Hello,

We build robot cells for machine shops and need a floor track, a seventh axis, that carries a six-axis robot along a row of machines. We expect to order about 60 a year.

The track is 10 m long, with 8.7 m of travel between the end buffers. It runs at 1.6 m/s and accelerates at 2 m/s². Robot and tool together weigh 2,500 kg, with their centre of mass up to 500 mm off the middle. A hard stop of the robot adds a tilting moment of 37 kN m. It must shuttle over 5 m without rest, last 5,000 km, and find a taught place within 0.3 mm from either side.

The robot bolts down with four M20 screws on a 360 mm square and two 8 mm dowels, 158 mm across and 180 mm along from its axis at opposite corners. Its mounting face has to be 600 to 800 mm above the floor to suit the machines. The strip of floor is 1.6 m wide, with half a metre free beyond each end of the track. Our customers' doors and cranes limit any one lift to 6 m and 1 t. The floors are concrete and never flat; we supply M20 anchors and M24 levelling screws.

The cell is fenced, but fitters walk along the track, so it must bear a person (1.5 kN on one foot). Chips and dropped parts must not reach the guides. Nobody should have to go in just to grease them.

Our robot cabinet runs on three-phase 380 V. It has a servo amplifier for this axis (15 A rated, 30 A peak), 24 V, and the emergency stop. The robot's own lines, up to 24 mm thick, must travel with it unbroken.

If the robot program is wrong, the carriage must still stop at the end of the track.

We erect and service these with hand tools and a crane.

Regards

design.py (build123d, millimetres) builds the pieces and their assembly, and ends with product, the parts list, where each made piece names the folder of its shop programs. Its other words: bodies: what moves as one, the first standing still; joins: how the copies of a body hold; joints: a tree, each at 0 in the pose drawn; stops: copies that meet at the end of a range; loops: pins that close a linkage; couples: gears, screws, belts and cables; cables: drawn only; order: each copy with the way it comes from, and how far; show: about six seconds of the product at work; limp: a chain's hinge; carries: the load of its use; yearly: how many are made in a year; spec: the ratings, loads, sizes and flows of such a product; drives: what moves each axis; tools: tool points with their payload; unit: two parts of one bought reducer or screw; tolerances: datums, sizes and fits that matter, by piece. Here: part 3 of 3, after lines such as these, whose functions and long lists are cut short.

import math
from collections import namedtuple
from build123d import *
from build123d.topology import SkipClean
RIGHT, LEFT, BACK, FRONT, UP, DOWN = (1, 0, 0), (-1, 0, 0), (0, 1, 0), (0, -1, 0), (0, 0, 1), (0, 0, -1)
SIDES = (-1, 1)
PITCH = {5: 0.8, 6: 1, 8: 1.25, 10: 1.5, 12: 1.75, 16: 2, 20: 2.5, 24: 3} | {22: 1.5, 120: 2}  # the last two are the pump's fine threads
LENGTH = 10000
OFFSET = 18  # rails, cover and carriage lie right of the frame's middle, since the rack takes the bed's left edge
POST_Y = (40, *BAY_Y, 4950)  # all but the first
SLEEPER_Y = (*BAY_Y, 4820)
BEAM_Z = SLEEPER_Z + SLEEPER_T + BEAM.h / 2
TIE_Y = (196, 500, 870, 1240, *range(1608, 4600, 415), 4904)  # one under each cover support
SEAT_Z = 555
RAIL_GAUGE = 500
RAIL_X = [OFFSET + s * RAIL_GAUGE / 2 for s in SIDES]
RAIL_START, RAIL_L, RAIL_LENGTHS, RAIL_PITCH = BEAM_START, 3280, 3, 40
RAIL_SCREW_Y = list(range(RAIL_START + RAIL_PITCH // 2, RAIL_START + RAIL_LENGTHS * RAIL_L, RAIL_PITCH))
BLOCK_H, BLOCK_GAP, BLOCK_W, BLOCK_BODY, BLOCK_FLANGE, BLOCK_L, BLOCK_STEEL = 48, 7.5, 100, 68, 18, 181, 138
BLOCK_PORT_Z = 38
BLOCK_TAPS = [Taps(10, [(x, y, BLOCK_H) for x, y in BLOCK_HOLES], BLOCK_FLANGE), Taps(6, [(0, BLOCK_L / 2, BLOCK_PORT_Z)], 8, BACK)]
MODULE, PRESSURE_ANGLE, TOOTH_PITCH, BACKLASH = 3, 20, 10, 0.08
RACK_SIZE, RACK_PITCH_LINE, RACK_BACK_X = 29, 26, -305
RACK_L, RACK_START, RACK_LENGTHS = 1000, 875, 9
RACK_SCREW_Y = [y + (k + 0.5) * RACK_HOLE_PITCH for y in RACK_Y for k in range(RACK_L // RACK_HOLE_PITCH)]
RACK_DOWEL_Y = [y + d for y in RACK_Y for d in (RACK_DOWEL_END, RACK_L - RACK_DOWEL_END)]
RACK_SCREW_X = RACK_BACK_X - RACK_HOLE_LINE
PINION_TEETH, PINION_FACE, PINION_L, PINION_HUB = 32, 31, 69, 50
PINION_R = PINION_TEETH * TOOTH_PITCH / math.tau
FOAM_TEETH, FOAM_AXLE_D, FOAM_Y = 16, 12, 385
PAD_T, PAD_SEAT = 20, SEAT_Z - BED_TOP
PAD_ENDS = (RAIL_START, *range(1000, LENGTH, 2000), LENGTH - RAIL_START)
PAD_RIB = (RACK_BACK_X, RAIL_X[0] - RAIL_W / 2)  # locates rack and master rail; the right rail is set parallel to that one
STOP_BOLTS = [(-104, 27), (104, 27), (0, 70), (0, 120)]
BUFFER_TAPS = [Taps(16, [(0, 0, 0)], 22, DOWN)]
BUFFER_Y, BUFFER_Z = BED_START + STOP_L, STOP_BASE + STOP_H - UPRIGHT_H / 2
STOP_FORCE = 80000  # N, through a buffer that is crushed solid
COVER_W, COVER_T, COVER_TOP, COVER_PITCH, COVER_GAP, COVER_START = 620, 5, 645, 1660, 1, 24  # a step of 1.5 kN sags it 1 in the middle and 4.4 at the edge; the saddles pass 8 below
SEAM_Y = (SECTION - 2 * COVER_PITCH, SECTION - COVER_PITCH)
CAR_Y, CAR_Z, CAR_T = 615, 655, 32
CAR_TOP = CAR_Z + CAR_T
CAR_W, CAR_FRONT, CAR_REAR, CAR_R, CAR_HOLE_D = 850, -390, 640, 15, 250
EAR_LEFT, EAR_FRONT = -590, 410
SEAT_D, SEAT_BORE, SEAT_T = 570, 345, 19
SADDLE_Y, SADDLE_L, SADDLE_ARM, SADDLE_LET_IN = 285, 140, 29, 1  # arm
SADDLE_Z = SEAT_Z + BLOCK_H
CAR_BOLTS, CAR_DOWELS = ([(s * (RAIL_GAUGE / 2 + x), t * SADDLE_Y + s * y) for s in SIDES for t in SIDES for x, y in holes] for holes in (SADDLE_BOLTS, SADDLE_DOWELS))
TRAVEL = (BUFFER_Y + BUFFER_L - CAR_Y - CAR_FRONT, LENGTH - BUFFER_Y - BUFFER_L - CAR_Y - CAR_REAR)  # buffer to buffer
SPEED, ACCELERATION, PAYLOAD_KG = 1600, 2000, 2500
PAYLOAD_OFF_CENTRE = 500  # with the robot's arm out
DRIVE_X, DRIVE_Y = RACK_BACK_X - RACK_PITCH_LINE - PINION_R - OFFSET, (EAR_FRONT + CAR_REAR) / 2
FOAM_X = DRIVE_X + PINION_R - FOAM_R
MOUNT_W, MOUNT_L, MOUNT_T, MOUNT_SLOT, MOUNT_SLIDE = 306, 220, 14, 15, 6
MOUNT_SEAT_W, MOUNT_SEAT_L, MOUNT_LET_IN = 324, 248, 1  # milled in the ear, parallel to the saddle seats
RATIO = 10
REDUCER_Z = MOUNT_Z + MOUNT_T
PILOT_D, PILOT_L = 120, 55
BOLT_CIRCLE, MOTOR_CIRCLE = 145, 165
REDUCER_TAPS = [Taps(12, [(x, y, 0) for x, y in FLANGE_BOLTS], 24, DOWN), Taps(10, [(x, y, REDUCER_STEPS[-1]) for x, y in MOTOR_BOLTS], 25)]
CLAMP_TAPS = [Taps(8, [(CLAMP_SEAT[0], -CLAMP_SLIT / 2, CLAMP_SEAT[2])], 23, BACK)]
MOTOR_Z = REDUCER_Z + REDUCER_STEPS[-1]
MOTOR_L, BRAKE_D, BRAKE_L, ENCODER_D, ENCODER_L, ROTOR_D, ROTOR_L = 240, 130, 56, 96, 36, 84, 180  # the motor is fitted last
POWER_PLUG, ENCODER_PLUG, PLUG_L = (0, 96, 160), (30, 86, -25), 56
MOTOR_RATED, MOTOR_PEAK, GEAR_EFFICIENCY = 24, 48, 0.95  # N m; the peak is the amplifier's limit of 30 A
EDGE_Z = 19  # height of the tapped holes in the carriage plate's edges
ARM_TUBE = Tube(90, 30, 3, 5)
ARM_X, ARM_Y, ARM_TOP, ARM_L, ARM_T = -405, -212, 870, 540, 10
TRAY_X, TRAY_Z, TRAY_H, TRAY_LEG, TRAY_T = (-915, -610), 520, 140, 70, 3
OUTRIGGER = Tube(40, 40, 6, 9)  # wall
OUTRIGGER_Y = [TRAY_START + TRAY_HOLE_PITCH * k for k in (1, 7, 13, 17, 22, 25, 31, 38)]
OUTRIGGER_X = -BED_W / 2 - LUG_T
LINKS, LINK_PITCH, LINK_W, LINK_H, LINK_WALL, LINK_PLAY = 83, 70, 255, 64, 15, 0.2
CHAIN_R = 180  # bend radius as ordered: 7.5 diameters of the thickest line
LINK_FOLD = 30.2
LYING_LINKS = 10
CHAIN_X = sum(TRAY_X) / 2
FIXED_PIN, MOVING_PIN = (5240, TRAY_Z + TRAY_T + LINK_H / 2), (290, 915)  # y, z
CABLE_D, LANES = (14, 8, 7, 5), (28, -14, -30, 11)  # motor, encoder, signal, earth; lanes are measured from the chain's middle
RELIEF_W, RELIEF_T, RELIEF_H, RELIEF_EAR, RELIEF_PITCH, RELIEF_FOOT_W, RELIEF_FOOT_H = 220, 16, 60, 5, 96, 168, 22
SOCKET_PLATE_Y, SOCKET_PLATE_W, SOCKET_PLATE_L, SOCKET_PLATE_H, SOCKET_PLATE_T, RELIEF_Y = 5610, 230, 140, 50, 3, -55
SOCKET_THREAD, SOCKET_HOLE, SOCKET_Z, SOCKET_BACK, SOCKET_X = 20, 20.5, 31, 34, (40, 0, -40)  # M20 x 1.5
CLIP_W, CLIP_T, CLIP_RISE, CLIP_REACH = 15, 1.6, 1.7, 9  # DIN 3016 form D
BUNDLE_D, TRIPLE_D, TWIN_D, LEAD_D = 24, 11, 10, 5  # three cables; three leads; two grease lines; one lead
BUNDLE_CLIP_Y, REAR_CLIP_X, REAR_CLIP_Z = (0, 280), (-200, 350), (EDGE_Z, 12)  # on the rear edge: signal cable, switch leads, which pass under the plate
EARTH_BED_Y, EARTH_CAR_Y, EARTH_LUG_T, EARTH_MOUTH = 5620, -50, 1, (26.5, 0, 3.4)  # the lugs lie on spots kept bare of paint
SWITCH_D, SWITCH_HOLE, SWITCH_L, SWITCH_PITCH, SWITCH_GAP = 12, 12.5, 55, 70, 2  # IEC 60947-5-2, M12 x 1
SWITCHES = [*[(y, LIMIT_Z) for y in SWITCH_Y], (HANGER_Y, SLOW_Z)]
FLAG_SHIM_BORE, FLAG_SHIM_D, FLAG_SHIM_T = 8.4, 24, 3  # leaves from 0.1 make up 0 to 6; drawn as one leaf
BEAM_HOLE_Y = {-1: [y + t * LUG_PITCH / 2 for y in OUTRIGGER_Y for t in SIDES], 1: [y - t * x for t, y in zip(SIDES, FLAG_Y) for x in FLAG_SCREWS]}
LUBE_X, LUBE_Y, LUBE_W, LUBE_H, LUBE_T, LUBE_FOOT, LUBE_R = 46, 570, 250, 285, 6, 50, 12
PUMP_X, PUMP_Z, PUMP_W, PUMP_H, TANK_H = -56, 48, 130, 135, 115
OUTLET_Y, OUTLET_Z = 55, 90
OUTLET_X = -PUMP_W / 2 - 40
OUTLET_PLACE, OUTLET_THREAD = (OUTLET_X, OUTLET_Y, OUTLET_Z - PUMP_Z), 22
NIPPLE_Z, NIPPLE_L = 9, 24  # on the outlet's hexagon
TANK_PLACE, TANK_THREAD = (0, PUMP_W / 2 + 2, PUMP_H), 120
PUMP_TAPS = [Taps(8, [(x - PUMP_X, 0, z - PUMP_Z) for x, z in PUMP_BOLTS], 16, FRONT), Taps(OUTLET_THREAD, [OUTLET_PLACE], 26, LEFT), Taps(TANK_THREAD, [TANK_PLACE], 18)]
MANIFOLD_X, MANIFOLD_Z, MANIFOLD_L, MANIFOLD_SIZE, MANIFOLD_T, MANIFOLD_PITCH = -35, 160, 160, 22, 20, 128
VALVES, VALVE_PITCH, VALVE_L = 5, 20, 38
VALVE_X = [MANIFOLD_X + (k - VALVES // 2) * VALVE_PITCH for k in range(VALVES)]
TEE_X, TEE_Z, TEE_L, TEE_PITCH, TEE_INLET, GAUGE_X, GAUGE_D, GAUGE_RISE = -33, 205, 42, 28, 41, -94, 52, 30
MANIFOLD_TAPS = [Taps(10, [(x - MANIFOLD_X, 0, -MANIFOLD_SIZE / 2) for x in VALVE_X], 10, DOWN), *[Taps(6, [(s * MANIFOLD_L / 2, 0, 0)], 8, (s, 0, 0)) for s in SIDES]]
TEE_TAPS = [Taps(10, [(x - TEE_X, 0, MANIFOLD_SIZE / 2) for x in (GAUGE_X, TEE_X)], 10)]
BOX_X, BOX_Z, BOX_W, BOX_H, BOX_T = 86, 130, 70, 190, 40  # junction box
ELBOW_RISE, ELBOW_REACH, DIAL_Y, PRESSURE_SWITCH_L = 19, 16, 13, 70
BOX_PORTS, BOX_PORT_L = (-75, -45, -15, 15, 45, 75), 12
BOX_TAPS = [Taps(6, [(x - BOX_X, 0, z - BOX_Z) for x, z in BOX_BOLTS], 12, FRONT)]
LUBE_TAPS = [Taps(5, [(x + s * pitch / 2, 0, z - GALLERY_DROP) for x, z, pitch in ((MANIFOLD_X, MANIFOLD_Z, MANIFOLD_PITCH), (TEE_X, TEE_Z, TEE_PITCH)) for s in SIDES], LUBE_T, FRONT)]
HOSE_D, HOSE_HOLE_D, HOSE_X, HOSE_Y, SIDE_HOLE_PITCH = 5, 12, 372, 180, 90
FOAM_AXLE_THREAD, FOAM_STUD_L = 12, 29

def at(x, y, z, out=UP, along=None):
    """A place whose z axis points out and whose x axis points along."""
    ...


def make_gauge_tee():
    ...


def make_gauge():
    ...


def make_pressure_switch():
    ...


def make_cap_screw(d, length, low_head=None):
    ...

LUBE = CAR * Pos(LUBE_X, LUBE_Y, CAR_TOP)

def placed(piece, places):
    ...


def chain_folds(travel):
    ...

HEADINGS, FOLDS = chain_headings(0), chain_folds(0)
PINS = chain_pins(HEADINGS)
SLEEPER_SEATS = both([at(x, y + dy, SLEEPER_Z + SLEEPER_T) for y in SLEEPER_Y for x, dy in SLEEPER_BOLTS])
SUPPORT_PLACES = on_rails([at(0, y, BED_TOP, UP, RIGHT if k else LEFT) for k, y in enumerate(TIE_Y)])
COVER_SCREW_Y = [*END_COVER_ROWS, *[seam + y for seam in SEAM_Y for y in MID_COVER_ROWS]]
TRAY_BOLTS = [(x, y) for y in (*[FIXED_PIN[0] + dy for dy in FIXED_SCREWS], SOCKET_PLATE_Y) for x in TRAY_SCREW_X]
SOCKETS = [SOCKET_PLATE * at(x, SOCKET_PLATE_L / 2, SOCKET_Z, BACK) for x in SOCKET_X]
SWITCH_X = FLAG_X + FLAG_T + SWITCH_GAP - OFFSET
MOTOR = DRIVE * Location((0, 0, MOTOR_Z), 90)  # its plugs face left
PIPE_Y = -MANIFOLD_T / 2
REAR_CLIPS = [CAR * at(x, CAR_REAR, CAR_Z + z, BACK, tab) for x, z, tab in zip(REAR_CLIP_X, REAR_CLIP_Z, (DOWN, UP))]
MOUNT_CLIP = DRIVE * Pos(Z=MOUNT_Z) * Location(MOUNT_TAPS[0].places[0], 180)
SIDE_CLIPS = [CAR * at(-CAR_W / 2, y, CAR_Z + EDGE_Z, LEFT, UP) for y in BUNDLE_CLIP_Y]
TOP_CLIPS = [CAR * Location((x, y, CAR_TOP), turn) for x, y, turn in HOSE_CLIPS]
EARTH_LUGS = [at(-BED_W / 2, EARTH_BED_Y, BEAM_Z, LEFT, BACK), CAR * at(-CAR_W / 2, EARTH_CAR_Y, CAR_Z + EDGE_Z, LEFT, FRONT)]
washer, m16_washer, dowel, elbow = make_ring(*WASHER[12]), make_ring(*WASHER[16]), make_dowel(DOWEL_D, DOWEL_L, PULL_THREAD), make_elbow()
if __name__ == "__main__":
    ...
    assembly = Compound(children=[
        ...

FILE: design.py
        *placed(elbow, [LUBE * at(MANIFOLD_X + s * MANIFOLD_L / 2, PIPE_Y, MANIFOLD_Z, (s, 0, 0), UP) for s in SIDES]),  # Distributor elbow
        LUBE * Pos(TEE_X, PIPE_Y, TEE_Z) * make_gauge_tee(),  # Gauge tee-1
        *placed(make_cap_screw(5, 25), [LUBE * at(x, -MANIFOLD_T, z, FRONT) for x, _, z in LUBE_TAPS[0].places]),  # Distributor screw
        LUBE * Pos(GAUGE_X, PIPE_Y, TEE_Z + MANIFOLD_SIZE / 2) * make_gauge(),  # Pressure gauge-1
        LUBE * Pos(TEE_X, PIPE_Y, TEE_Z + MANIFOLD_SIZE / 2) * make_pressure_switch(),  # Pressure switch-1
    ])


# ---------------------------------------------------------------- pieces, joins and order of assembly

GREY, WHITE, YELLOW, BLACK, OLIVE = "#565d64 paint", "#e4e5e0 paint", "#e2b714 paint", "black paint", "#4a4e22 paint"
S235, S355 = "mild steel S235", "structural steel S355"
GUIDE = "profile rail drilled every 40 and roller carriage 35, extra long flanged, 3280 long, 87.9 kN"
REDUCER = "planetary reducer 10:1, size 180, 450 N m, 5 arcmin, greased for life"
SERVO = "AC servo motor 142 frame, 400 V, 7.5 kW, 24 N m, 3000 rpm, with 24 V brake 36 N m and multi-turn absolute encoder"
PINION = "helical pinion module 3, 32 teeth, hardened and ground, grade 6, bore 40, hub 38 long, with shrink disc 50 x 90"
CHAIN = f"open cable chain 44 x 225, pitch 70, R{CHAIN_R}, pre-tensioned for a free span of 4.5 m at 2 kg/m, with dividers and end brackets"
FOAM = "lubricating pinion module 3, 16 teeth, right-hand helix, on its hollow axle"
GREASE_PUMP = "electric single-line grease pump 24 V 30 W, 70 bar, 1.4 l, with relief and vent valve"


def made(finish, material, *names):
    return {name: {"folder": name.lower().replace(" ", "_"), "material": material, "finish": finish} for name in names}


def standard(size, *names, finish="blackened steel"):
    return {name: {"bought": size, "finish": finish} for name in names}


def bought(name, material, finish, grams, threads=()):
    return {"bought": name, "material": material, "finish": finish, "grams": grams, **({"threads": threads} if threads else {})}


def tapped(rows):
    return [{"male": False, "d": row.d, "pitch": PITCH[row.d], "from": list(place), "to": list(Vector(place) - Vector(row.out) * row.depth)} for row in rows for place in row.places]


def stud(d, start, end, pitch=None):
    return [{"male": True, "d": d, "pitch": pitch or PITCH[d], "from": [0, 0, start], "to": [0, 0, end]}]


PIECES = {
    **made(GREY, S235, "Chord", "Top chord", "Cross tube", "Post", "Brace", "Foot", "Top strip", "Face plate", "Joint plate"),
    **made(WHITE, S235, "Sleeper", "Near left beam", "Near right beam", "Far left beam", "Far right beam", "Gusset", "Bed tie", "Bulkhead", "Splice plate"),
    **made(OLIVE, S235, "First rack pad", "Middle rack pad", "Last rack pad", "End rail pad", "Middle rail pad", "Stop pad"),
    **made(WHITE, S235, "Cover support", "End cover", "Middle cover", "End plate", "Outrigger", "Outrigger flange", "Tray angle", "Socket plate"),
    **made(WHITE, S355, "Stop foot", "Stop upright", "Stop rib"),
    **made(YELLOW, S355, "Carriage plate"),
    **made("blackened steel", S355, "Saddle"),
    **made(YELLOW, S235, "Pinion guard", "Guard floor", "Arm foot", "Arm post", "Arm plate", "Arm gusset", "Arm rib"),
    **made("blackened steel", S235, "Reducer plate", "Backlash adjuster"),
    **made("zinc steel", S235, "Limit flag", "Switch bracket", "Shim pack"),
    **made(BLACK, S235, "Pump bracket"),
    "Robot seat": {"folder": "robot_seat", "material": S355, "finish": OLIVE, "inside": YELLOW},
    **standard("ISO4762 M5x25", "Distributor screw", finish="zinc steel"),
    **standard("ISO4762 M6x12", "Relief screw, thread lock", "Guard screw, thread lock", "Switch bracket screw, thread lock", "Chain screw, thread lock", "Clip screw, thread lock"),
    **standard("ISO4762 M6x12", "Earth screw", finish="zinc steel"),
    **standard("ISO4762 M8x20", "Support screw", "Flag screw", "Outrigger screw", "Pump bracket screw, thread lock", "Pump screw, thread lock", "Clamp screw"),
    **standard("ISO4762 M8x30", "Rack screw", "Adjuster screw"),
    **standard("ISO4017 M8x50", "Push screw"),
    **standard("ISO4762 M10x25", "Arm screw"),
    **standard("ISO4762 M10x35", "Saddle screw, thread lock", "Motor screw"),
    **standard("ISO4762 M12x35", "Slot screw", "Reducer screw"),
    **standard("ISO4762 M12x45", "Sleeper screw"),
    **standard("ISO4026 M12x25", "Jack screw"),
    **standard("ISO4762 M16x30", "End plate screw"),
    **standard("ISO4762 M16x40", "Stop screw", "Buffer screw"),
    **standard("ISO4762 M16x60", "Joint bolt"),
    **standard("ISO7380 M6x12", "Tray screw", finish="zinc steel"),
    **standard("ISO7380 M6x16", "Box screw", "Tray bolt", "Relief bolt", finish="zinc steel"),
    **standard("ISO10642 M5x10", "Cover screw", finish="zinc steel"),
    **standard("ISO7089 M12", "Sleeper washer", "Slot washer"),
    **standard("ISO7089 M16", "End plate washer", "Stop washer"),
    **standard("ISO4032 M6", "Tray nut", "Relief nut", finish="zinc steel"),
    **standard("ISO4032 M8", "Lock nut"),
    **standard("ISO4032 M16", "Joint nut"),
    **standard("ISO4035 M12x1", "Switch nut", finish="zinc steel"),
    **standard("ISO2338 12x40", "Joint dowel", finish="ground steel"),
    **dict.fromkeys(("Rack dowel", "Saddle dowel"), bought("hardened pull dowel pin 8 m6 x 40, tapped M5, to ISO 8735", "bearing steel", "ground steel", 14)),
    "Plate screw, thread lock": bought("low-head socket cap screw M16 x 50 to DIN 6912, class 10.9", "bolt steel 23MnB4", "blackened steel", 98, stud(16, 0, -50)),
    "Rail screw": bought("socket cap screw M8 x 30 to ISO 4762, class 12.9", "alloy steel 42CrMo4", "blackened steel", 19, stud(8, 0, -30)),
    "Profile rail": bought(GUIDE, "bearing steel", "ground steel", 20300),
    "Guide block": bought(GUIDE, "bearing steel", "ground steel", 3200, tapped(BLOCK_TAPS)),
    "Rack": bought("helical rack module 3, 29 x 29 x 1000, hardened and ground, grade 6", "steel C45", "blackened steel", 5700),
    "Buffer": bought("polyurethane buffer 60 x 60 with M16 insert", "rubber", "#c8202a plastic", 230, tapped(BUFFER_TAPS)),
    "Reducer housing": bought(REDUCER, "alloy steel 42CrMo4", "aluminium", 15000, tapped(REDUCER_TAPS)),
    "Reducer output": bought(REDUCER, "alloy steel 42CrMo4", "ground steel", 3700),
    "Reducer input": bought(REDUCER, "alloy steel 42CrMo4", "ground steel", 800, tapped(CLAMP_TAPS)),
    "Reducer planet": bought(REDUCER, "case-hardening steel 16MnCr5", "ground steel", 590),
    "Reducer output bearing": bought(REDUCER, "bearing steel", "ground steel", 540),
    "Reducer input bearing": bought(REDUCER, "bearing steel", "ground steel", 240),
    "Reducer lip seal": bought(REDUCER, "rubber NBR", "black rubber", 50),
    "Pinion": bought(PINION, "case-hardening steel 16MnCr5", "ground steel", 1870),
    "Shrink disc": bought(PINION, "alloy steel 42CrMo4", "blackened steel", 800),
    "Servo motor stator": bought(SERVO, "aluminium A380", BLACK, 13800),
    "Motor bearing": bought(SERVO, "bearing steel", "ground steel", 290),
    "Servo motor rotor": bought(SERVO, "steel C45", "ground steel", 9100),
    "Motor brake": bought(SERVO, "steel C45", BLACK, 3200),
    "Motor encoder": bought(SERVO, "aluminium A380", BLACK, 450),
    "Lubricating axle": bought(FOAM, "steel C45", "zinc steel", 155, stud(FOAM_AXLE_THREAD, 0, FOAM_STUD_L)),
    "Lubricating pinion": bought(FOAM, "foam", "#c89a2a plastic", 20),
    "Chain link": bought(CHAIN, "PA6-GF30", "black plastic", 230),
    "Chain link with dividers": bought(CHAIN, "PA6-GF30", "black plastic", 250),
    **{f"{side} {end} chain bracket": bought(CHAIN, "steel DC01", "zinc steel", grams) for side in ("Left", "Right") for end, grams in (("fixed", 400), ("moving", 250))},
    "Strain relief": bought("strain relief block for eight cables of 5 to 24 mm", "PA6-GF30", "black plastic", 190),
    "Power socket": bought("M23 panel socket with rear cable gland, 8 pins, keyed, 630 V, 30 A", "brass", "nickel", 70, stud(SOCKET_THREAD, 0, -12, 1.5)),
    "Signal socket": bought("M16 panel socket with rear cable gland, 8 pins, keyed, 60 V, 5 A", "brass", "nickel", 45, stud(SOCKET_THREAD, 0, -12, 1.5)),
    "Encoder socket": bought("M23 panel socket with rear cable gland, 12 pins, keyed, 160 V, 7 A", "brass", "nickel", 60, stud(SOCKET_THREAD, 0, -12, 1.5)),
    "Socket nut": bought("panel lock nut M20 x 1.5", "brass", "nickel", 6, [{"male": False, "d": SOCKET_THREAD, "pitch": 1.5, "from": [0, 0, 0], "to": [0, 0, 4]}]),
    **{
        f"{name} clip": bought(f"P-clip {d} mm, band {CLIP_W} wide, M6", "steel DC01", "zinc steel", grams)
        for name, d, grams in (("Bundle", BUNDLE_D, 18), ("Lead", TRIPLE_D, 10), ("Twin", TWIN_D, 10), ("Cable", CABLE_D[2], 8), ("Hose", HOSE_D, 7))
    },
    "Earth lug": bought("flat-lying cable lug M6 for a 4 mm2 earth lead", "copper", "tin", 2),
    "Toothed lock washer": bought("toothed lock washer M6 to DIN 6798 A", "spring steel", "zinc steel", 0.4),
    **dict.fromkeys(("Limit switch", "Slow-down switch"), bought("inductive proximity switch M12 x 1, 24 V, 4 mm, normally closed", "brass", "nickel", 30, stud(SWITCH_D, 0, SWITCH_L - 10, 1))),
    "Flag shim": bought(f"pack of shim washers {FLAG_SHIM_BORE} x {FLAG_SHIM_D}, leaves from 0.1", "steel DC01", "zinc steel", 9),
    "Junction box": bought("sensor junction box 24 V 4 A, six M12 ports", "aluminium A380", "dark grey paint", 450, tapped(BOX_TAPS)),
    "Grease pump": bought(GREASE_PUMP, "aluminium A380", BLACK, 3800, tapped(PUMP_TAPS)),
    "Reservoir": bought(GREASE_PUMP, "copolyester", "clear", 350, stud(TANK_THREAD, 0, -14)),
    "Pump outlet": bought(GREASE_PUMP, "steel C45", "zinc steel", 250, stud(OUTLET_THREAD, 0, -22)),
    "Distributor": bought("piston distributor bar, five outlets", "aluminium 6061-T6", "aluminium", 190, tapped(MANIFOLD_TAPS)),
    "Metering valve": bought("piston metering valve 0.15 cm3, M10", "brass", "brass", 45, stud(10, 0, -8)),
    **dict.fromkeys(("Distributor elbow", "Grease elbow"), bought("compression elbow M6 for 5 mm grease line", "brass", "brass", 28, stud(6, 0, -6))),
    "Gauge tee": bought("junction block for gauge and pressure switch, M10 ports", "steel C45", "zinc steel", 220, tapped(TEE_TAPS)),
    "Pressure gauge": bought("pressure gauge 50, 0 to 100 bar, M10 below", "stainless steel 304", "stainless steel", 95, stud(10, 0, -8)) | {"inside": "white paint"},
    "Pressure switch": bought("pressure switch 24 V, 40 bar, M10", "brass", "black plastic", 90, stud(10, 0, -8)),
}


def copies(name, count=1, lot=0):
    """The names of count copies; lot 1 is the next count of them, such as those of the far section."""
    return [f"{name}-{lot * count + k + 1}" for k in range(count)]


def put(names, way=UP, travel=80):
    return {"put": names, "from": list(way), "travel": travel}


def group(name, steps, way=UP, travel=300):
    return [{"group": name, "steps": [{"put": steps[0]}, *steps[1:]]}, put([f"@{name}"], way, travel)]


def weld(each, to):
    """MAG fillet welds from each copy to all those in to."""
    return [[a, b, "weld"] for a in each for b in to]


def riser(n):
    """Welds and steps of the near (0) or far (1) riser section."""
    chords, strips, braces = copies("Chord", 2, n) + copies("Top chord", 2, n), copies("Top strip", 2, n), copies("Brace", 4, n)
    count = len(POST_Y)
    crosses, posts, feet = (copies(name, 2 * count, n) for name in ("Cross tube", "Post", "Foot"))
    face, joint = copies("Face plate", 1, n), copies("Joint plate", 1, n)
    welds = weld(face + joint, chords) + weld(crosses[:count], chords[:2]) + weld(crosses[count:], chords[2:])
    for k in range(2):
        side = slice(k * count, (k + 1) * count)
        welds += weld(posts[side] + braces[2 * k : 2 * k + 2], chords[k::2]) + weld(feet[side], [chords[k]]) + weld([strips[k]], [chords[2 + k]])
    steps = [chords[:2], put(crosses[:count]), put(feet, DOWN), put(posts), put(braces), put(chords[2:]), put(crosses[count:]), put(strips), put(face, (FRONT, BACK)[n]), put(joint, (BACK, FRONT)[n])]
    return welds, group(("near riser", "far riser")[n], steps, BACK)


RACK_PADS = ["First rack pad-1", *copies("Middle rack pad", 4), "Last rack pad-1"]
RAIL_PADS = ["End rail pad-1", *copies("Middle rail pad", 4), "End rail pad-2"]


def bed(n):
    """Welds and steps of the near (0) or far (1) bed section."""
    end = ("Near", "Far")[n]
    beams, count = [f"{end} left beam-1", f"{end} right beam-1"], len(SLEEPER_Y)
    sleepers, gussets, ties = copies("Sleeper", count, n), copies("Gusset", 2 * count, n), copies("Bed tie", len(TIE_Y), n)
    bulkhead, splice, pad = (copies(name, 1, n) for name in ("Bulkhead", "Splice plate", "Stop pad"))
    seats = [pads[3 * n : 3 * n + 3] for pads in (RACK_PADS, RAIL_PADS)]
    welds = weld(sleepers + ties + bulkhead + splice + pad, beams) + weld(pad, bulkhead + ties[:1])
    for k, beam in enumerate(beams):
        welds += weld(seats[k], [beam])
        for gusset, sleeper in zip(gussets[abs(k - n) * count :], sleepers):
            welds += weld([gusset], [beam, sleeper])
    steps = [sleepers, put(beams), put(ties), put(gussets, UP, 120), put(bulkhead, (FRONT, BACK)[n]), put(splice, (BACK, FRONT)[n]), *[put(list(pair)) for pair in zip(*seats)], put(pad)]
    return welds, group(f"{end.lower()} bed", steps)


def stop(n):
    foot, upright, ribs = copies("Stop foot", 1, n), copies("Stop upright", 1, n), copies("Stop rib", 2, n)
    steps = [*group(("near stop", "far stop")[n], [foot, put(ribs), put(upright)], (FRONT, BACK)[n], 200), put(copies("Stop screw", len(STOP_BOLTS), n))]
    return weld(ribs, foot + upright), steps


def close_end(n):
    out = (FRONT, BACK)[n]
    return [
        put(copies("End cover", 1, n), UP, 120), put(copies("Buffer", 1, n)), put(copies("Stop washer", 1, n), out), put(copies("Buffer screw", 1, n), out),
        put(copies("End plate", 1, n), out), put(copies("End plate washer", 4, n), out), put(copies("End plate screw", 4, n), out),
    ]


def outrigger(n):
    arm, flange = copies("Outrigger", 1, n), copies("Outrigger flange", 1, n)
    return weld(arm, flange), group(f"outrigger {n + 1}", [flange, put(arm, LEFT)], LEFT, 120)


def arm():
    foot, post, plate, gussets, rib = copies("Arm foot"), copies("Arm post"), copies("Arm plate"), copies("Arm gusset", 2), copies("Arm rib")
    return weld(foot + plate + gussets + rib, post) + weld(gussets, plate) + weld(rib, foot), group("chain arm", [foot, put(post), put(rib, RIGHT), put(plate), put(gussets, LEFT, 200)])


def gathered(parts):
    return [join for welds, _ in parts for join in welds], [step for _, steps in parts for step in steps]


RISER_WELDS, RISER_STEPS = gathered([riser(0), riser(1)])
BED_WELDS, BED_STEPS = gathered([bed(0), bed(1)])
STOP_WELDS, STOP_STEPS = gathered([stop(0), stop(1)])
OUTRIGGER_WELDS, OUTRIGGER_STEPS = gathered([outrigger(n) for n in range(len(OUTRIGGER_Y))])
ARM_WELDS, ARM_STEPS = arm()
LINK_NAMES = [f"{('Chain link', 'Chain link with dividers')[k % 2]}-{k // 2 + 1}" for k in range(LINKS)]
LINK_BODIES = ["frame" if k < LYING_LINKS else f"link {k + 1}" for k in range(LINKS)]
HINGES = {f"chain {k + 1}": k for k in range(LYING_LINKS, LINKS)}
FIXED_BRACKETS, MOVING_BRACKETS = ([f"{side} {end} chain bracket-1" for side in ("Left", "Right")] for end in ("fixed", "moving"))
REDUCER_FIXED = ["Reducer housing-1", *copies("Reducer output bearing", 2), "Reducer input bearing-1", "Reducer lip seal-1"]
REDUCER_OUTPUT = ["Reducer output-1", *copies("Reducer planet", 3)]
MOTOR_FIXED = ["Servo motor stator-1", *copies("Motor bearing", 2), "Motor brake-1", "Motor encoder-1"]
PUMP_PARTS = ["Grease pump-1", "Reservoir-1", "Pump outlet-1"]
EARTH_JOINT = ("Earth lug", "Toothed lock washer", "Earth screw")

JOINS = [
    *RISER_WELDS, *BED_WELDS, *STOP_WELDS, *OUTRIGGER_WELDS, *ARM_WELDS, ["Robot seat-1", "Carriage plate-1", "weld"],
    *[[pin, plate, "press"] for pin, plate in zip(copies("Joint dowel", 4), copies("Joint plate", 2) + copies("Splice plate", 2))],
    *[[f"Rack dowel-{k + 1}", RACK_PADS[sum(y > end for end in PAD_ENDS[1:])], "press"] for k, y in enumerate(RACK_DOWEL_Y)],
    *[[f"Saddle dowel-{k + 1}", f"Saddle-{k // 2 + 1}", "press"] for k in range(len(CAR_DOWELS))],
    ["Reducer input-1", "Servo motor rotor-1", "clamp"], ["Pinion-1", "Reducer output-1", "clamp"],
]

ON_CARRIAGE = {
    "Guide block": 4, "Grease elbow": 4, "Saddle": 4, "Saddle screw, thread lock": 24, "Saddle dowel": 8, "Carriage plate": 1, "Robot seat": 1, "Plate screw, thread lock": 16,
    "Reducer plate": 1, "Slot washer": 6, "Slot screw": 6, "Reducer screw": 4, "Motor screw": 4, "Backlash adjuster": 1, "Adjuster screw": 2, "Push screw": 2, "Lock nut": 2,
    "Lubricating axle": 1, "Pinion guard": 1, "Guard floor": 1, "Guard screw, thread lock": 5, "Switch bracket": 1, "Switch bracket screw, thread lock": 2, "Limit switch": 2, "Slow-down switch": 1, "Switch nut": 6,
    "Arm foot": 1, "Arm post": 1, "Arm plate": 1, "Arm gusset": 2, "Arm rib": 1, "Arm screw": 4, "Chain screw, thread lock": 4, "Relief screw, thread lock": 2,
    "Bundle clip": 2, "Cable clip": 2, "Lead clip": 1, "Twin clip": 2, "Hose clip": 2, "Clip screw, thread lock": 9,
    "Pump bracket": 1, "Pump bracket screw, thread lock": 3, "Pump screw, thread lock": 4, "Junction box": 1, "Box screw": 2, "Distributor": 1, "Metering valve": VALVES, "Distributor elbow": 2,
    "Gauge tee": 1, "Distributor screw": 4, "Pressure gauge": 1, "Pressure switch": 1,
}


def fit(name, way=UP, travel=80):
    """A step for all copies of a piece of the carriage."""
    return put(copies(name, ON_CARRIAGE[name]), way, travel)


def block(n, port, travel):
    """A guide block gets its elbow on the bench, and slides on over the rail's near end."""
    return group(f"guide block {n}", [[f"Guide block-{n}"], put([f"Grease elbow-{n}"], port, 30)], FRONT, travel)


GUARD_SCREWS, CLIP_SCREWS = (copies(name, ON_CARRIAGE[name]) for name in ("Guard screw, thread lock", "Clip screw, thread lock"))
ORDER = [
    *RISER_STEPS, put(["Joint dowel-1"], BACK), put(["Joint dowel-2"], FRONT), put(copies("Joint bolt", 4), FRONT), put(copies("Joint nut", 4), BACK),
    # The beds are jacked into line and shimmed, then dowelled to each other and screwed down
    put(copies("Shim pack", 4 * len(SLEEPER_Y))), *BED_STEPS, put(copies("Jack screw", 4 * len(SLEEPER_Y))),
    put(copies("Joint bolt", 4, 1), FRONT, 62), put(copies("Joint nut", 4, 1), BACK, 40), put(["Joint dowel-3"], BACK, 45), put(["Joint dowel-4"], FRONT, 45),
    put(copies("Sleeper washer", len(SLEEPER_SEATS))), put(copies("Sleeper screw", len(SLEEPER_SEATS))),
    # Guides, rack, flags and outriggers; a dial gauge on a saddle gives each flag's shims
    *[put(copies("Profile rail", 2, k)) for k in range(RAIL_LENGTHS)], put(copies("Rail screw", 2 * len(RAIL_SCREW_Y))),
    *[put([rack], LEFT) for rack in copies("Rack", RACK_LENGTHS)], put(copies("Rack screw", len(RACK_SCREW_Y))), put(copies("Rack dowel", len(RACK_DOWEL_Y))),
    *block(2, FRONT, 1000), *block(4, FRONT, 1000), *block(1, BACK, 450), *block(3, BACK, 450), fit("Saddle"), fit("Saddle screw, thread lock"),
    put(copies("Flag shim", len(BEAM_HOLE_Y[1])), RIGHT), put(copies("Limit flag", 2), RIGHT), put(copies("Flag screw", len(BEAM_HOLE_Y[1])), RIGHT),
    *OUTRIGGER_STEPS, put(copies("Outrigger screw", 2 * len(OUTRIGGER_Y)), LEFT),
    # Stops and covers
    *STOP_STEPS, put(copies("Cover support", len(SUPPORT_PLACES)), UP, 150), put(copies("Support screw", 2 * len(SUPPORT_PLACES))),
    *close_end(0), *close_end(1), put(copies("Middle cover", 4)), put(copies("Cover screw", 4 * len(COVER_SCREW_Y))),
    # Carriage: the plate is screwed on and run along the track; only then are the dowel holes reamed and the dowels driven
    # With its dowels pulled and its plate screws out, a saddle rolls from under the propped plate for service
    *group("carriage plate", [
        ["Carriage plate-1"], fit("Robot seat"), fit("Switch bracket", DOWN), fit("Switch bracket screw, thread lock", DOWN),
        fit("Limit switch", RIGHT), fit("Slow-down switch", RIGHT), put(copies("Switch nut", 3), LEFT), put(copies("Switch nut", 3, 1), RIGHT),
    ]),
    fit("Plate screw, thread lock"), fit("Saddle dowel"), {"put": ["Lubricating axle-1", "Lubricating pinion-1"], "path": [[0, 0, -FOAM_STUD_L - 1], [-300, 0, 0]]},
    # Drive
    {"group": "drive", "steps": [
        {"put": [*REDUCER_FIXED, *REDUCER_OUTPUT, "Reducer input-1"]}, put(["Clamp screw-1"], BACK, 100), fit("Reducer plate", DOWN, 160), fit("Reducer screw", DOWN),
        put(["Pinion-1", "Shrink disc-1"], DOWN),
    ]},
    {"put": ["@drive"], "path": [[-8, 0, 0], [0, 0, 250]]},
    fit("Slot washer"), fit("Slot screw"), fit("Backlash adjuster"), fit("Adjuster screw"), fit("Lock nut", LEFT), fit("Push screw", LEFT),
    {"put": ["Pinion guard-1"], "path": [[-26, -4, 0], [0, -100, 0], [0, 0, 160]]}, put(GUARD_SCREWS[:1], FRONT), put(GUARD_SCREWS[1:3], LEFT),  # this way is free beside the tray too
    fit("Guard floor", BACK, 260), put(GUARD_SCREWS[3:], BACK),
    # Lubricator
    fit("Pump bracket"), fit("Pump bracket screw, thread lock"), put(PUMP_PARTS, BACK), fit("Pump screw, thread lock", FRONT), fit("Junction box", BACK), fit("Box screw", FRONT),
    *group("distributor", [["Distributor-1"], fit("Metering valve", DOWN), put(["Distributor elbow-1"], LEFT), put(["Distributor elbow-2"], RIGHT)], FRONT, 100),
    *group("gauge", [["Gauge tee-1"], fit("Pressure gauge"), fit("Pressure switch")], FRONT, 100),
    fit("Distributor screw", FRONT), put(copies("Twin clip", 2) + copies("Hose clip", 2) + copies("Cable clip")), put(CLIP_SCREWS[:5]),
    # Tray and chain
    *ARM_STEPS, fit("Arm screw"), put(copies("Tray angle", 4), UP, 150), put(copies("Tray screw", 2 * len(OUTRIGGER_Y))),
    {"put": [*FIXED_BRACKETS, *LINK_NAMES, *MOVING_BRACKETS], "path": [[0, 0, 15], [0, -5700, 0]]}, fit("Chain screw, thread lock"),
    put(["Socket plate-1"], UP, 160), put(copies("Tray bolt", len(TRAY_BOLTS))), put(copies("Tray nut", len(TRAY_BOLTS)), DOWN),
    put(["Power socket-1", "Encoder socket-1", "Signal socket-1"], BACK), put(copies("Socket nut", 3), FRONT), put(copies("Strain relief", 2)),
    put(copies("Relief bolt", 2)), put(copies("Relief nut", 2), DOWN), fit("Relief screw, thread lock"),
    # Motor and cables; the clamp screw is tightened last, through the hole in the reducer's adapter
    put([*MOTOR_FIXED, "Servo motor rotor-1"]), fit("Motor screw"), *[put(copies(name, 2), LEFT) for name in EARTH_JOINT],
    put(copies("Bundle clip", 2), LEFT), put(CLIP_SCREWS[5:7], LEFT), put(["Cable clip-2", "Lead clip-1"], BACK), put(CLIP_SCREWS[7:], BACK),
]



CLAMP_Z = TRAY_Z + TRAY_T + SOCKET_PLATE_T + MOVING_PIN[1] - ARM_TOP
BUNDLE_X, BUNDLE_Y, BUNDLE_Z = -CAR_W / 2 - CLIP_RISE - BUNDLE_D / 2, ARM_Y + ARM_TUBE.w / 2 + 21, CAR_Z + EDGE_Z - CLIP_REACH - BUNDLE_D / 2


def on_frame(x, y, z, way):
    return ["frame", [x, y, z], list(way)]


def on_car(x, y, z, way):
    return ["carriage", [OFFSET + x, CAR_Y + y, z], list(Vector(way).normalized())]


def on_lube(x, y, z, way):
    return on_car(LUBE_X + x, LUBE_Y + y, CAR_TOP + z, way)


def line(d, finish, *through):
    return {"d": d, "finish": finish, "through": list(through)}


def in_clip(clip, d, way, along=0, off=0):
    """The middle of a clip's loop, or a place so far toward its screw and off its seat; way is +1 or -1 along the loop."""
    place = clip * Pos(along - d / 2 - CLIP_REACH, 0, d / 2 + CLIP_RISE + off)
    return ["carriage", list(place.position), list(place.y_axis.direction * way)]


def through_chain(k, a, b):
    """From the fixed strain relief through the chain, behind the arm and down its post; a, b: the place in the bundle."""
    x = CHAIN_X + LANES[k]
    lane, edge, behind = x - OFFSET, BUNDLE_X + a, BUNDLE_Y + b
    links = [[body, [x, (p[0] + q[0]) / 2, (p[1] + q[1]) / 2], [0, (q[0] - p[0]) / LINK_PITCH, (q[1] - p[1]) / LINK_PITCH]] for body, p, q in zip(LINK_BODIES, PINS, PINS[1:])]
    return [
        *[on_frame(x, SOCKET_PLATE_Y + RELIEF_Y - t * RELIEF_T / 2, CLAMP_Z, FRONT) for t in SIDES], *links, *[on_car(lane, ARM_Y + t * RELIEF_T / 2, MOVING_PIN[1], BACK) for t in SIDES],
        on_car(lane + 90, behind + 6, ARM_TOP - 22 + a, RIGHT), on_car(edge - 70, behind, ARM_TOP - 24 + a, RIGHT), on_car(edge, behind, ARM_TOP - 94, DOWN), on_car(edge, behind, BUNDLE_Z + b + 70, DOWN),
    ]


def chain_cable(k, *end):
    """From its socket to the carriage, along the left edge and up in front of the ear, outside the pinion's guard."""
    a, b = ((-5, 0), (6, 4.5), (6, -4.5))[k]
    return line(
        CABLE_D[k], "black rubber", on_frame(*(SOCKETS[k] * Pos(Z=-SOCKET_BACK)).position, FRONT), *through_chain(k, a, b),
        on_car(BUNDLE_X + a, BUNDLE_Y + b + 70, BUNDLE_Z + b, BACK), *[in_clip(clip, BUNDLE_D, 1, b, -a) for clip in SIDE_CLIPS],
        on_car(BUNDLE_X + a - 14, EAR_FRONT - 55 - b, CAR_TOP - 8 + b, (-0.45, 1, 0.8)), *end,
    )


def earth_lead():
    """From the bed along the last outrigger, over the socket plate and through the chain to the carriage plate."""
    bed_end, car_end = (list((lug * Pos(EARTH_MOUTH)).position) for lug in EARTH_LUGS)
    x, y = CHAIN_X + LANES[-1], OUTRIGGER_Y[-1] - OUTRIGGER.w / 2 - CABLE_D[-1]
    return line(
        CABLE_D[-1], "#7fa82a plastic", ["frame", bed_end, list(BACK)], on_frame(OUTRIGGER_X - 80, y, BEAM_Z, LEFT), on_frame(x + 30, y, BEAM_Z, LEFT), on_frame(x, y, BEAM_Z + 30, UP),
        on_frame(x, SOCKET_PLATE_Y + SOCKET_PLATE_L / 2, CLAMP_Z + 8, FRONT), *through_chain(3, 4, 12), ["carriage", car_end, list(BACK)],
    )


def motor_plug(x, y, z):
    return ["carriage", list((MOTOR * Pos(x, y, z)).position), list(UP)]


def box_port(k, way=BACK):
    return on_lube(BOX_X, LUBE_T + BOX_T + BOX_PORT_L, BOX_Z + BOX_PORTS[k], way)


def switch_cable(k):
    """From the junction box along the rear edge, through its clip and in a loop down to the switch."""
    (y, z), (along, off) = SWITCHES[k], ((1.5, -2.5), (1.5, 2.5), (-3, 0))[k]
    return line(
        LEAD_D, "black rubber", box_port(3 - k), on_lube(BOX_X + 36 - 8 * k, 100, BOX_Z + BOX_PORTS[3 - k] - 50, (0.3, 0, -1)),
        on_car(LUBE_X + BOX_X + 100, CAR_REAR + 7 + off, CAR_Z + 14 + along, (1, 0, -0.2)), in_clip(REAR_CLIPS[1], TRIPLE_D, 1, along, off),
        on_car(CAR_W / 2 - (16, 28, 8)[k], (CAR_REAR + y) / 2, (CAR_Z + z) / 2, (0, y - CAR_REAR, z - CAR_Z)), on_car(SWITCH_X + SWITCH_L, y, z, LEFT),
    )


def valve_mouth(k):
    return on_lube(VALVE_X[k], PIPE_Y, MANIFOLD_Z - MANIFOLD_SIZE / 2 - VALVE_L - 8, DOWN)


def block_hose(valve, s, t):
    """From a metering valve round the seat, down through the plate and in to the guide block at corner s, t."""
    z, k = CAR_TOP + CLIP_RISE + TWIN_D / 2, s > 0
    start = [valve_mouth(valve), on_car(LUBE_X + VALVE_X[valve] + s * 95, LUBE_Y - 78 + 8 * t, z + 12, (s, -0.8, -0.3)), in_clip(TOP_CLIPS[k], TWIN_D, -s, t * HOSE_D / 2)]
    if t > 0:
        way = [on_car(s * (HOSE_X - 28), HOSE_Y + 10, z + 14, (s, -0.35, 0))]
    else:
        way = [on_car(s * 322, 100, z, (0.35 * s, -1, 0)), in_clip(TOP_CLIPS[2 + k], HOSE_D, -s), on_car(s * (HOSE_X - 7), 22 - HOSE_Y, z + 11, (0.3 * s, -1, 0))]
    port_y, port_z = SADDLE_Y - BLOCK_L / 2 - ELBOW_RISE, SEAT_Z + BLOCK_PORT_Z
    below = [on_car(s * HOSE_X, t * HOSE_Y, height, DOWN) for height in (CAR_TOP - 5, CAR_Z - 10)]
    inward = [on_car(s * x, t * port_y, port_z + rise, (-s, 0, 0)) for x, rise in ((HOSE_X - 30, 22), (RAIL_GAUGE / 2 + ELBOW_REACH, 0))]
    return line(HOSE_D, "stainless steel", *start, *way, *below, *inward)


ELBOW_X = [MANIFOLD_X + s * (MANIFOLD_L / 2 + ELBOW_RISE) for s in SIDES]
GREASE_LINES = [
    block_hose(1, -1, 1), block_hose(2, -1, -1), block_hose(3, 1, -1), block_hose(4, 1, 1),
    line(
        HOSE_D, "stainless steel", valve_mouth(0), on_car(-125, 520, CAR_TOP + 16, (-1, -0.4, -0.2)), on_car(-262, 410, CAR_TOP + 36, (-1, -0.35, 0.1)),
        on_car(FOAM_X + 32, FOAM_Y + 2, CAR_TOP + 30, (-1, 0, -0.2)), on_car(FOAM_X, FOAM_Y, CAR_Z + FOAM_STUD_L, DOWN),
    ),
    line(
        HOSE_D, "stainless steel", on_lube(PUMP_X + OUTLET_X - NIPPLE_Z, LUBE_T + OUTLET_Y - NIPPLE_L, OUTLET_Z, FRONT), on_lube(PUMP_X + OUTLET_X - 12, PIPE_Y, OUTLET_Z + 50, UP),
        on_lube(ELBOW_X[0] - 40, PIPE_Y, MANIFOLD_Z + ELBOW_REACH, UP), on_lube(ELBOW_X[0] - 20, PIPE_Y, MANIFOLD_Z + ELBOW_REACH + 20, RIGHT), on_lube(ELBOW_X[0], PIPE_Y, MANIFOLD_Z + ELBOW_REACH, DOWN),
    ),
    line(HOSE_D, "stainless steel", on_lube(ELBOW_X[1], PIPE_Y, MANIFOLD_Z + ELBOW_REACH, UP), on_lube(ELBOW_X[1] - 24, PIPE_Y, TEE_Z, LEFT), on_lube(TEE_X + TEE_INLET, PIPE_Y, TEE_Z, LEFT)),
]

def move(start, end, rate=12):
    distance, ramp = abs(end - start), SPEED / ACCELERATION
    seconds = distance / SPEED + ramp

    def gone(t):
        if t > seconds / 2:
            return distance - gone(seconds - t)
        return ACCELERATION * min(t, ramp) ** 2 / 2 + SPEED * max(t - ramp, 0)

    steps, count = [], math.ceil(seconds * rate)
    for k in range(1, count + 1):
        travel = round(start + math.copysign(gone(seconds * k / count), end - start), 1)
        folds = chain_folds(travel)
        steps.append({"move": {"track": travel, **{hinge: round(folds[k] - FOLDS[k], 5) for hinge, k in HINGES.items()}}, "seconds": 1 / rate, "steady": True})
    return steps


def thrust(motor_torque):
    return round(motor_torque * RATIO * GEAR_EFFICIENCY * 1000 / PINION_R, -1)


product = {
    "name": "Robot seventh axis linear floor track",
    "yearly": 60,
    "pieces": PIECES,
    "bodies": {
        "frame": copies("Chord"),
        "carriage": [*[copy for name, count in ON_CARRIAGE.items() for copy in copies(name, count)], *REDUCER_FIXED, *MOTOR_FIXED, *PUMP_PARTS, *MOVING_BRACKETS, *[f"{name}-2" for name in ("Strain relief", *EARTH_JOINT)]],
        "pinion": [*REDUCER_OUTPUT, "Pinion-1", "Shrink disc-1"],  # the planets also spin on their pins
        "rotor": ["Servo motor rotor-1", "Reducer input-1", "Clamp screw-1"],
        "lubricating pinion": ["Lubricating pinion-1"],
        **{LINK_BODIES[k]: [LINK_NAMES[k]] for k in HINGES.values()},
    },
    "joins": JOINS,
    "joints": [
        # The track's range is from buffer to buffer; the controller keeps to the 8.6 m between the limit switches
        {"name": "track", "type": "slide", "on": "frame", "moves": "carriage", "at": [OFFSET, CAR_Y, SADDLE_Z], "axis": list(BACK), "range": list(TRAVEL)},
        {"name": "pinion", "type": "hinge", "on": "carriage", "moves": "pinion", "at": [OFFSET + DRIVE_X, CAR_Y + DRIVE_Y, REDUCER_Z], "axis": list(UP)},
        {"name": "rotor", "type": "hinge", "on": "carriage", "moves": "rotor", "at": [OFFSET + DRIVE_X, CAR_Y + DRIVE_Y, MOTOR_Z], "axis": list(UP)},
        {"name": "lubricating pinion", "type": "hinge", "on": "carriage", "moves": "lubricating pinion", "at": [OFFSET + FOAM_X, CAR_Y + FOAM_Y, SEAT_Z + RACK_SIZE / 2], "axis": list(UP)},
        *[
            {"name": hinge, "type": "hinge", "on": LINK_BODIES[k - 1], "moves": LINK_BODIES[k], "at": [CHAIN_X, *PINS[k]], "axis": list(LEFT), "range": [-FOLDS[k], LINK_FOLD - FOLDS[k]], "limp": True}
            for hinge, k in HINGES.items()
        ],
    ],
    "loops": [{"between": [LINK_BODIES[-1], "carriage"], "at": [CHAIN_X, *MOVING_PIN], "axis": list(RIGHT)}],
    "stops": [{"joint": "track", "at": end, "between": ["Carriage plate-1", buffer]} for end, buffer in zip(TRAVEL, copies("Buffer", 2))],
    "couples": [
        {"follows": "pinion", "drive": "track", "ratio": -360 / (PINION_TEETH * TOOTH_PITCH), "between": ["Pinion-1", "Rack-1"]},
        {"follows": "rotor", "drive": "pinion", "ratio": RATIO, "between": ["Reducer input-1", "Reducer output-1"], "unit": True},
        {"follows": "lubricating pinion", "drive": "track", "ratio": -360 / (FOAM_TEETH * TOOTH_PITCH), "between": ["Lubricating pinion-1", "Rack-1"]},
    ],
    "drives": [{"joint": "track", "by": ["Servo motor stator-1", "Servo motor rotor-1"], "rated": thrust(MOTOR_RATED), "peak": thrust(MOTOR_PEAK), "speed": SPEED, "brake": True}],
    "tools": [{"on": "Robot seat-1", "at": [OFFSET, CAR_Y, CAR_TOP + SEAT_T], "payload_kg": PAYLOAD_KG}],
    # Supply: the amplifier, its fuses and the stop circuit are in the robot's cabinet (3 x 380 V, 50 Hz); its leads plug into the three sockets in the tray.
    #   380 V three-phase from the amplifier, 15 A rated and 30 A peak: Power socket-1, cable 1 (4G2.5 with earth, 2 x 1 for the brake), motor.
    #   24 V, 1.2 A from the amplifier's brake output: the pair in cable 1, brake.
    #   The emergency stop, a limit switch or overspeed in the slow-down zone brakes at peak torque, then cuts the torque and drops the brake (IEC 60204-1, category 1).
    #   5 V, 0.2 A from the amplifier's feedback input: Encoder socket-1, cable 2 (four screened pairs), encoder.
    #   24 V, 2 A from the controller's inputs and outputs, fused at 2 A, slow: Signal socket-1, cable 3 (8 x 0.5, 8-pin M12 plug, 2 A), junction box; from there cables 4 and 5
    #   to the limit switches and cable 6 to the slow-down switch (inputs), cable 7 to the pump (output, 1.3 A) and cable 8 to the pressure switch (input).
    #   Earth: the cabinet's bonding conductor goes under Earth screw-1 on the bed; cable 9 (4 mm2) takes it on to the carriage.
    #   The robot's power, feedback, air and tool lines come with the robot. They run unbroken from its cabinet past the socket wall, through both strain reliefs
    #   and the chain's outer compartments, and by clips in the spare holes left of the seat to the robot's base.
    "cables": [
        chain_cable(0, on_car(DRIVE_X - 100, DRIVE_Y - 65, MOTOR_Z - 50, (-0.2, 0.7, 1)), motor_plug(*POWER_PLUG)),
        chain_cable(1, on_car(DRIVE_X - 88, DRIVE_Y - 70, MOTOR_Z - 35, (-0.1, 0.8, 1)), motor_plug(*ENCODER_PLUG[:2], 130), motor_plug(*(Vector(ENCODER_PLUG) + (0, 0, MOTOR_L + BRAKE_L)))),
        chain_cable(
            2, on_car(DRIVE_X - 80, EAR_FRONT + 20, REDUCER_Z + 8, (-0.5, 1, 0)), in_clip(MOUNT_CLIP, CABLE_D[2], -1), on_car(DRIVE_X - 45, CAR_REAR - 10, REDUCER_Z + 5, RIGHT),
            on_car(DRIVE_X + 110, CAR_REAR, REDUCER_Z + 3, (1, 0.1, -0.1)), in_clip(REAR_CLIPS[0], CABLE_D[2], -1), on_car(REAR_CLIP_X[0] + 45, CAR_REAR, CAR_TOP + 8, (1, -0.5, 0.2)),
            *[on_lube(x, 18, LUBE_T + 5, RIGHT) for x in (-LUBE_W / 2, 10)], on_lube(BOX_X - 40, 50, LUBE_T + 9, (0.4, 1, 0.2)),
            on_lube(BOX_X - 15, 88, BOX_Z + BOX_PORTS[0] - 21, (0.65, 0, 1)), box_port(0, FRONT),
        ),
        *[switch_cable(k) for k in range(len(SWITCHES))],
        line(LEAD_D, "black rubber", box_port(4), on_lube(BOX_X - 30, 100, BOX_Z + 22, (-1, 0.2, -0.6)), on_lube(PUMP_X + PUMP_W / 2, 104, BOX_Z, LEFT)),
        line(
            4, "black rubber", box_port(5), on_lube(BOX_X - 15, 82, BOX_Z + 105, (-0.4, 0, 1)), on_lube(20, 25, LUBE_H + 2, (-1, -0.8, 0.5)),
            on_lube(TEE_X + 14, PIPE_Y + 6, LUBE_H + 16, (-1, -0.4, 0)), on_lube(TEE_X, PIPE_Y, TEE_Z + MANIFOLD_SIZE / 2 + PRESSURE_SWITCH_L, DOWN),
        ),
        earth_lead(),
        *GREASE_LINES,
    ],
    "order": ORDER,
    "show": [*move(0, 4400), *move(4400, 0)],
    "carries": [{"on": ["Robot seat-1"], "newtons": round(PAYLOAD_KG * 9.81)}],
    "tolerances": {
        **{
            name: {"general": "ISO 2768-mK", "datums": [[10, -RAIL_X[0], PAD_SEAT], [10, -PAD_RIB[1], PAD_T - 2]], "features": [{"at": [10, -RACK_SCREW_X, PAD_SEAT], "place": 0.03}, {"at": [10, -PAD_RIB[0], PAD_T - 2], "place": 0.03}]}
            for name in ("First rack pad", "Middle rack pad", "Last rack pad")
        },
        "Carriage plate": {"general": "ISO 2768-mK", "datums": [[-HOSE_X, SADDLE_Y, SADDLE_LET_IN]], "features": [{"at": [DRIVE_X, DRIVE_Y + 85, CAR_T - MOUNT_LET_IN], "place": 0.05}]},
        "Reducer plate": {"general": "ISO 2768-mK", "datums": [[BOLT_CIRCLE / 2, 0, MOUNT_T], [0, 0, MOUNT_T / 2]], "features": [{"at": [0, 0, MOUNT_T / 2], "d": PILOT_D, "size": "H7", "ra": 1.6}]},
        "together": [["Saddle", "Carriage plate"]],
    },
    "spec": {
        "size": [None, LENGTH, None],
        "grams": 380 * LENGTH,
        "volts": 380,
        "watts": 7500,
        "loads": [
            {"on": "Stop upright-1", "newtons": STOP_FORCE, "way": list(FRONT), "at": [0, BUFFER_Y, BUFFER_Z - 11]},  # below the screw's hole, since the plate meets the buffer's lower part
            {"on": "Robot seat-1", "newtons": round(PAYLOAD_KG * 9.81), "way": list(DOWN), "at": [OFFSET + PAYLOAD_OFF_CENTRE, CAR_Y, CAR_TOP + SEAT_T]},
            {"on": "Middle cover-1", "newtons": 1500, "way": list(DOWN), "at": [OFFSET, SEAM_Y[0] + 200, COVER_TOP]},  # a person, ISO 14122-2
        ],
        "flows": [{"of": "grease", "bar": 70, "in": on_lube(ELBOW_X[0], PIPE_Y, MANIFOLD_Z + ELBOW_REACH - 3, UP)[1], "out": on_lube(VALVE_X[-1], PIPE_Y, MANIFOLD_Z - VALVE_L, DOWN)[1], "bore": 2}],
    },
}
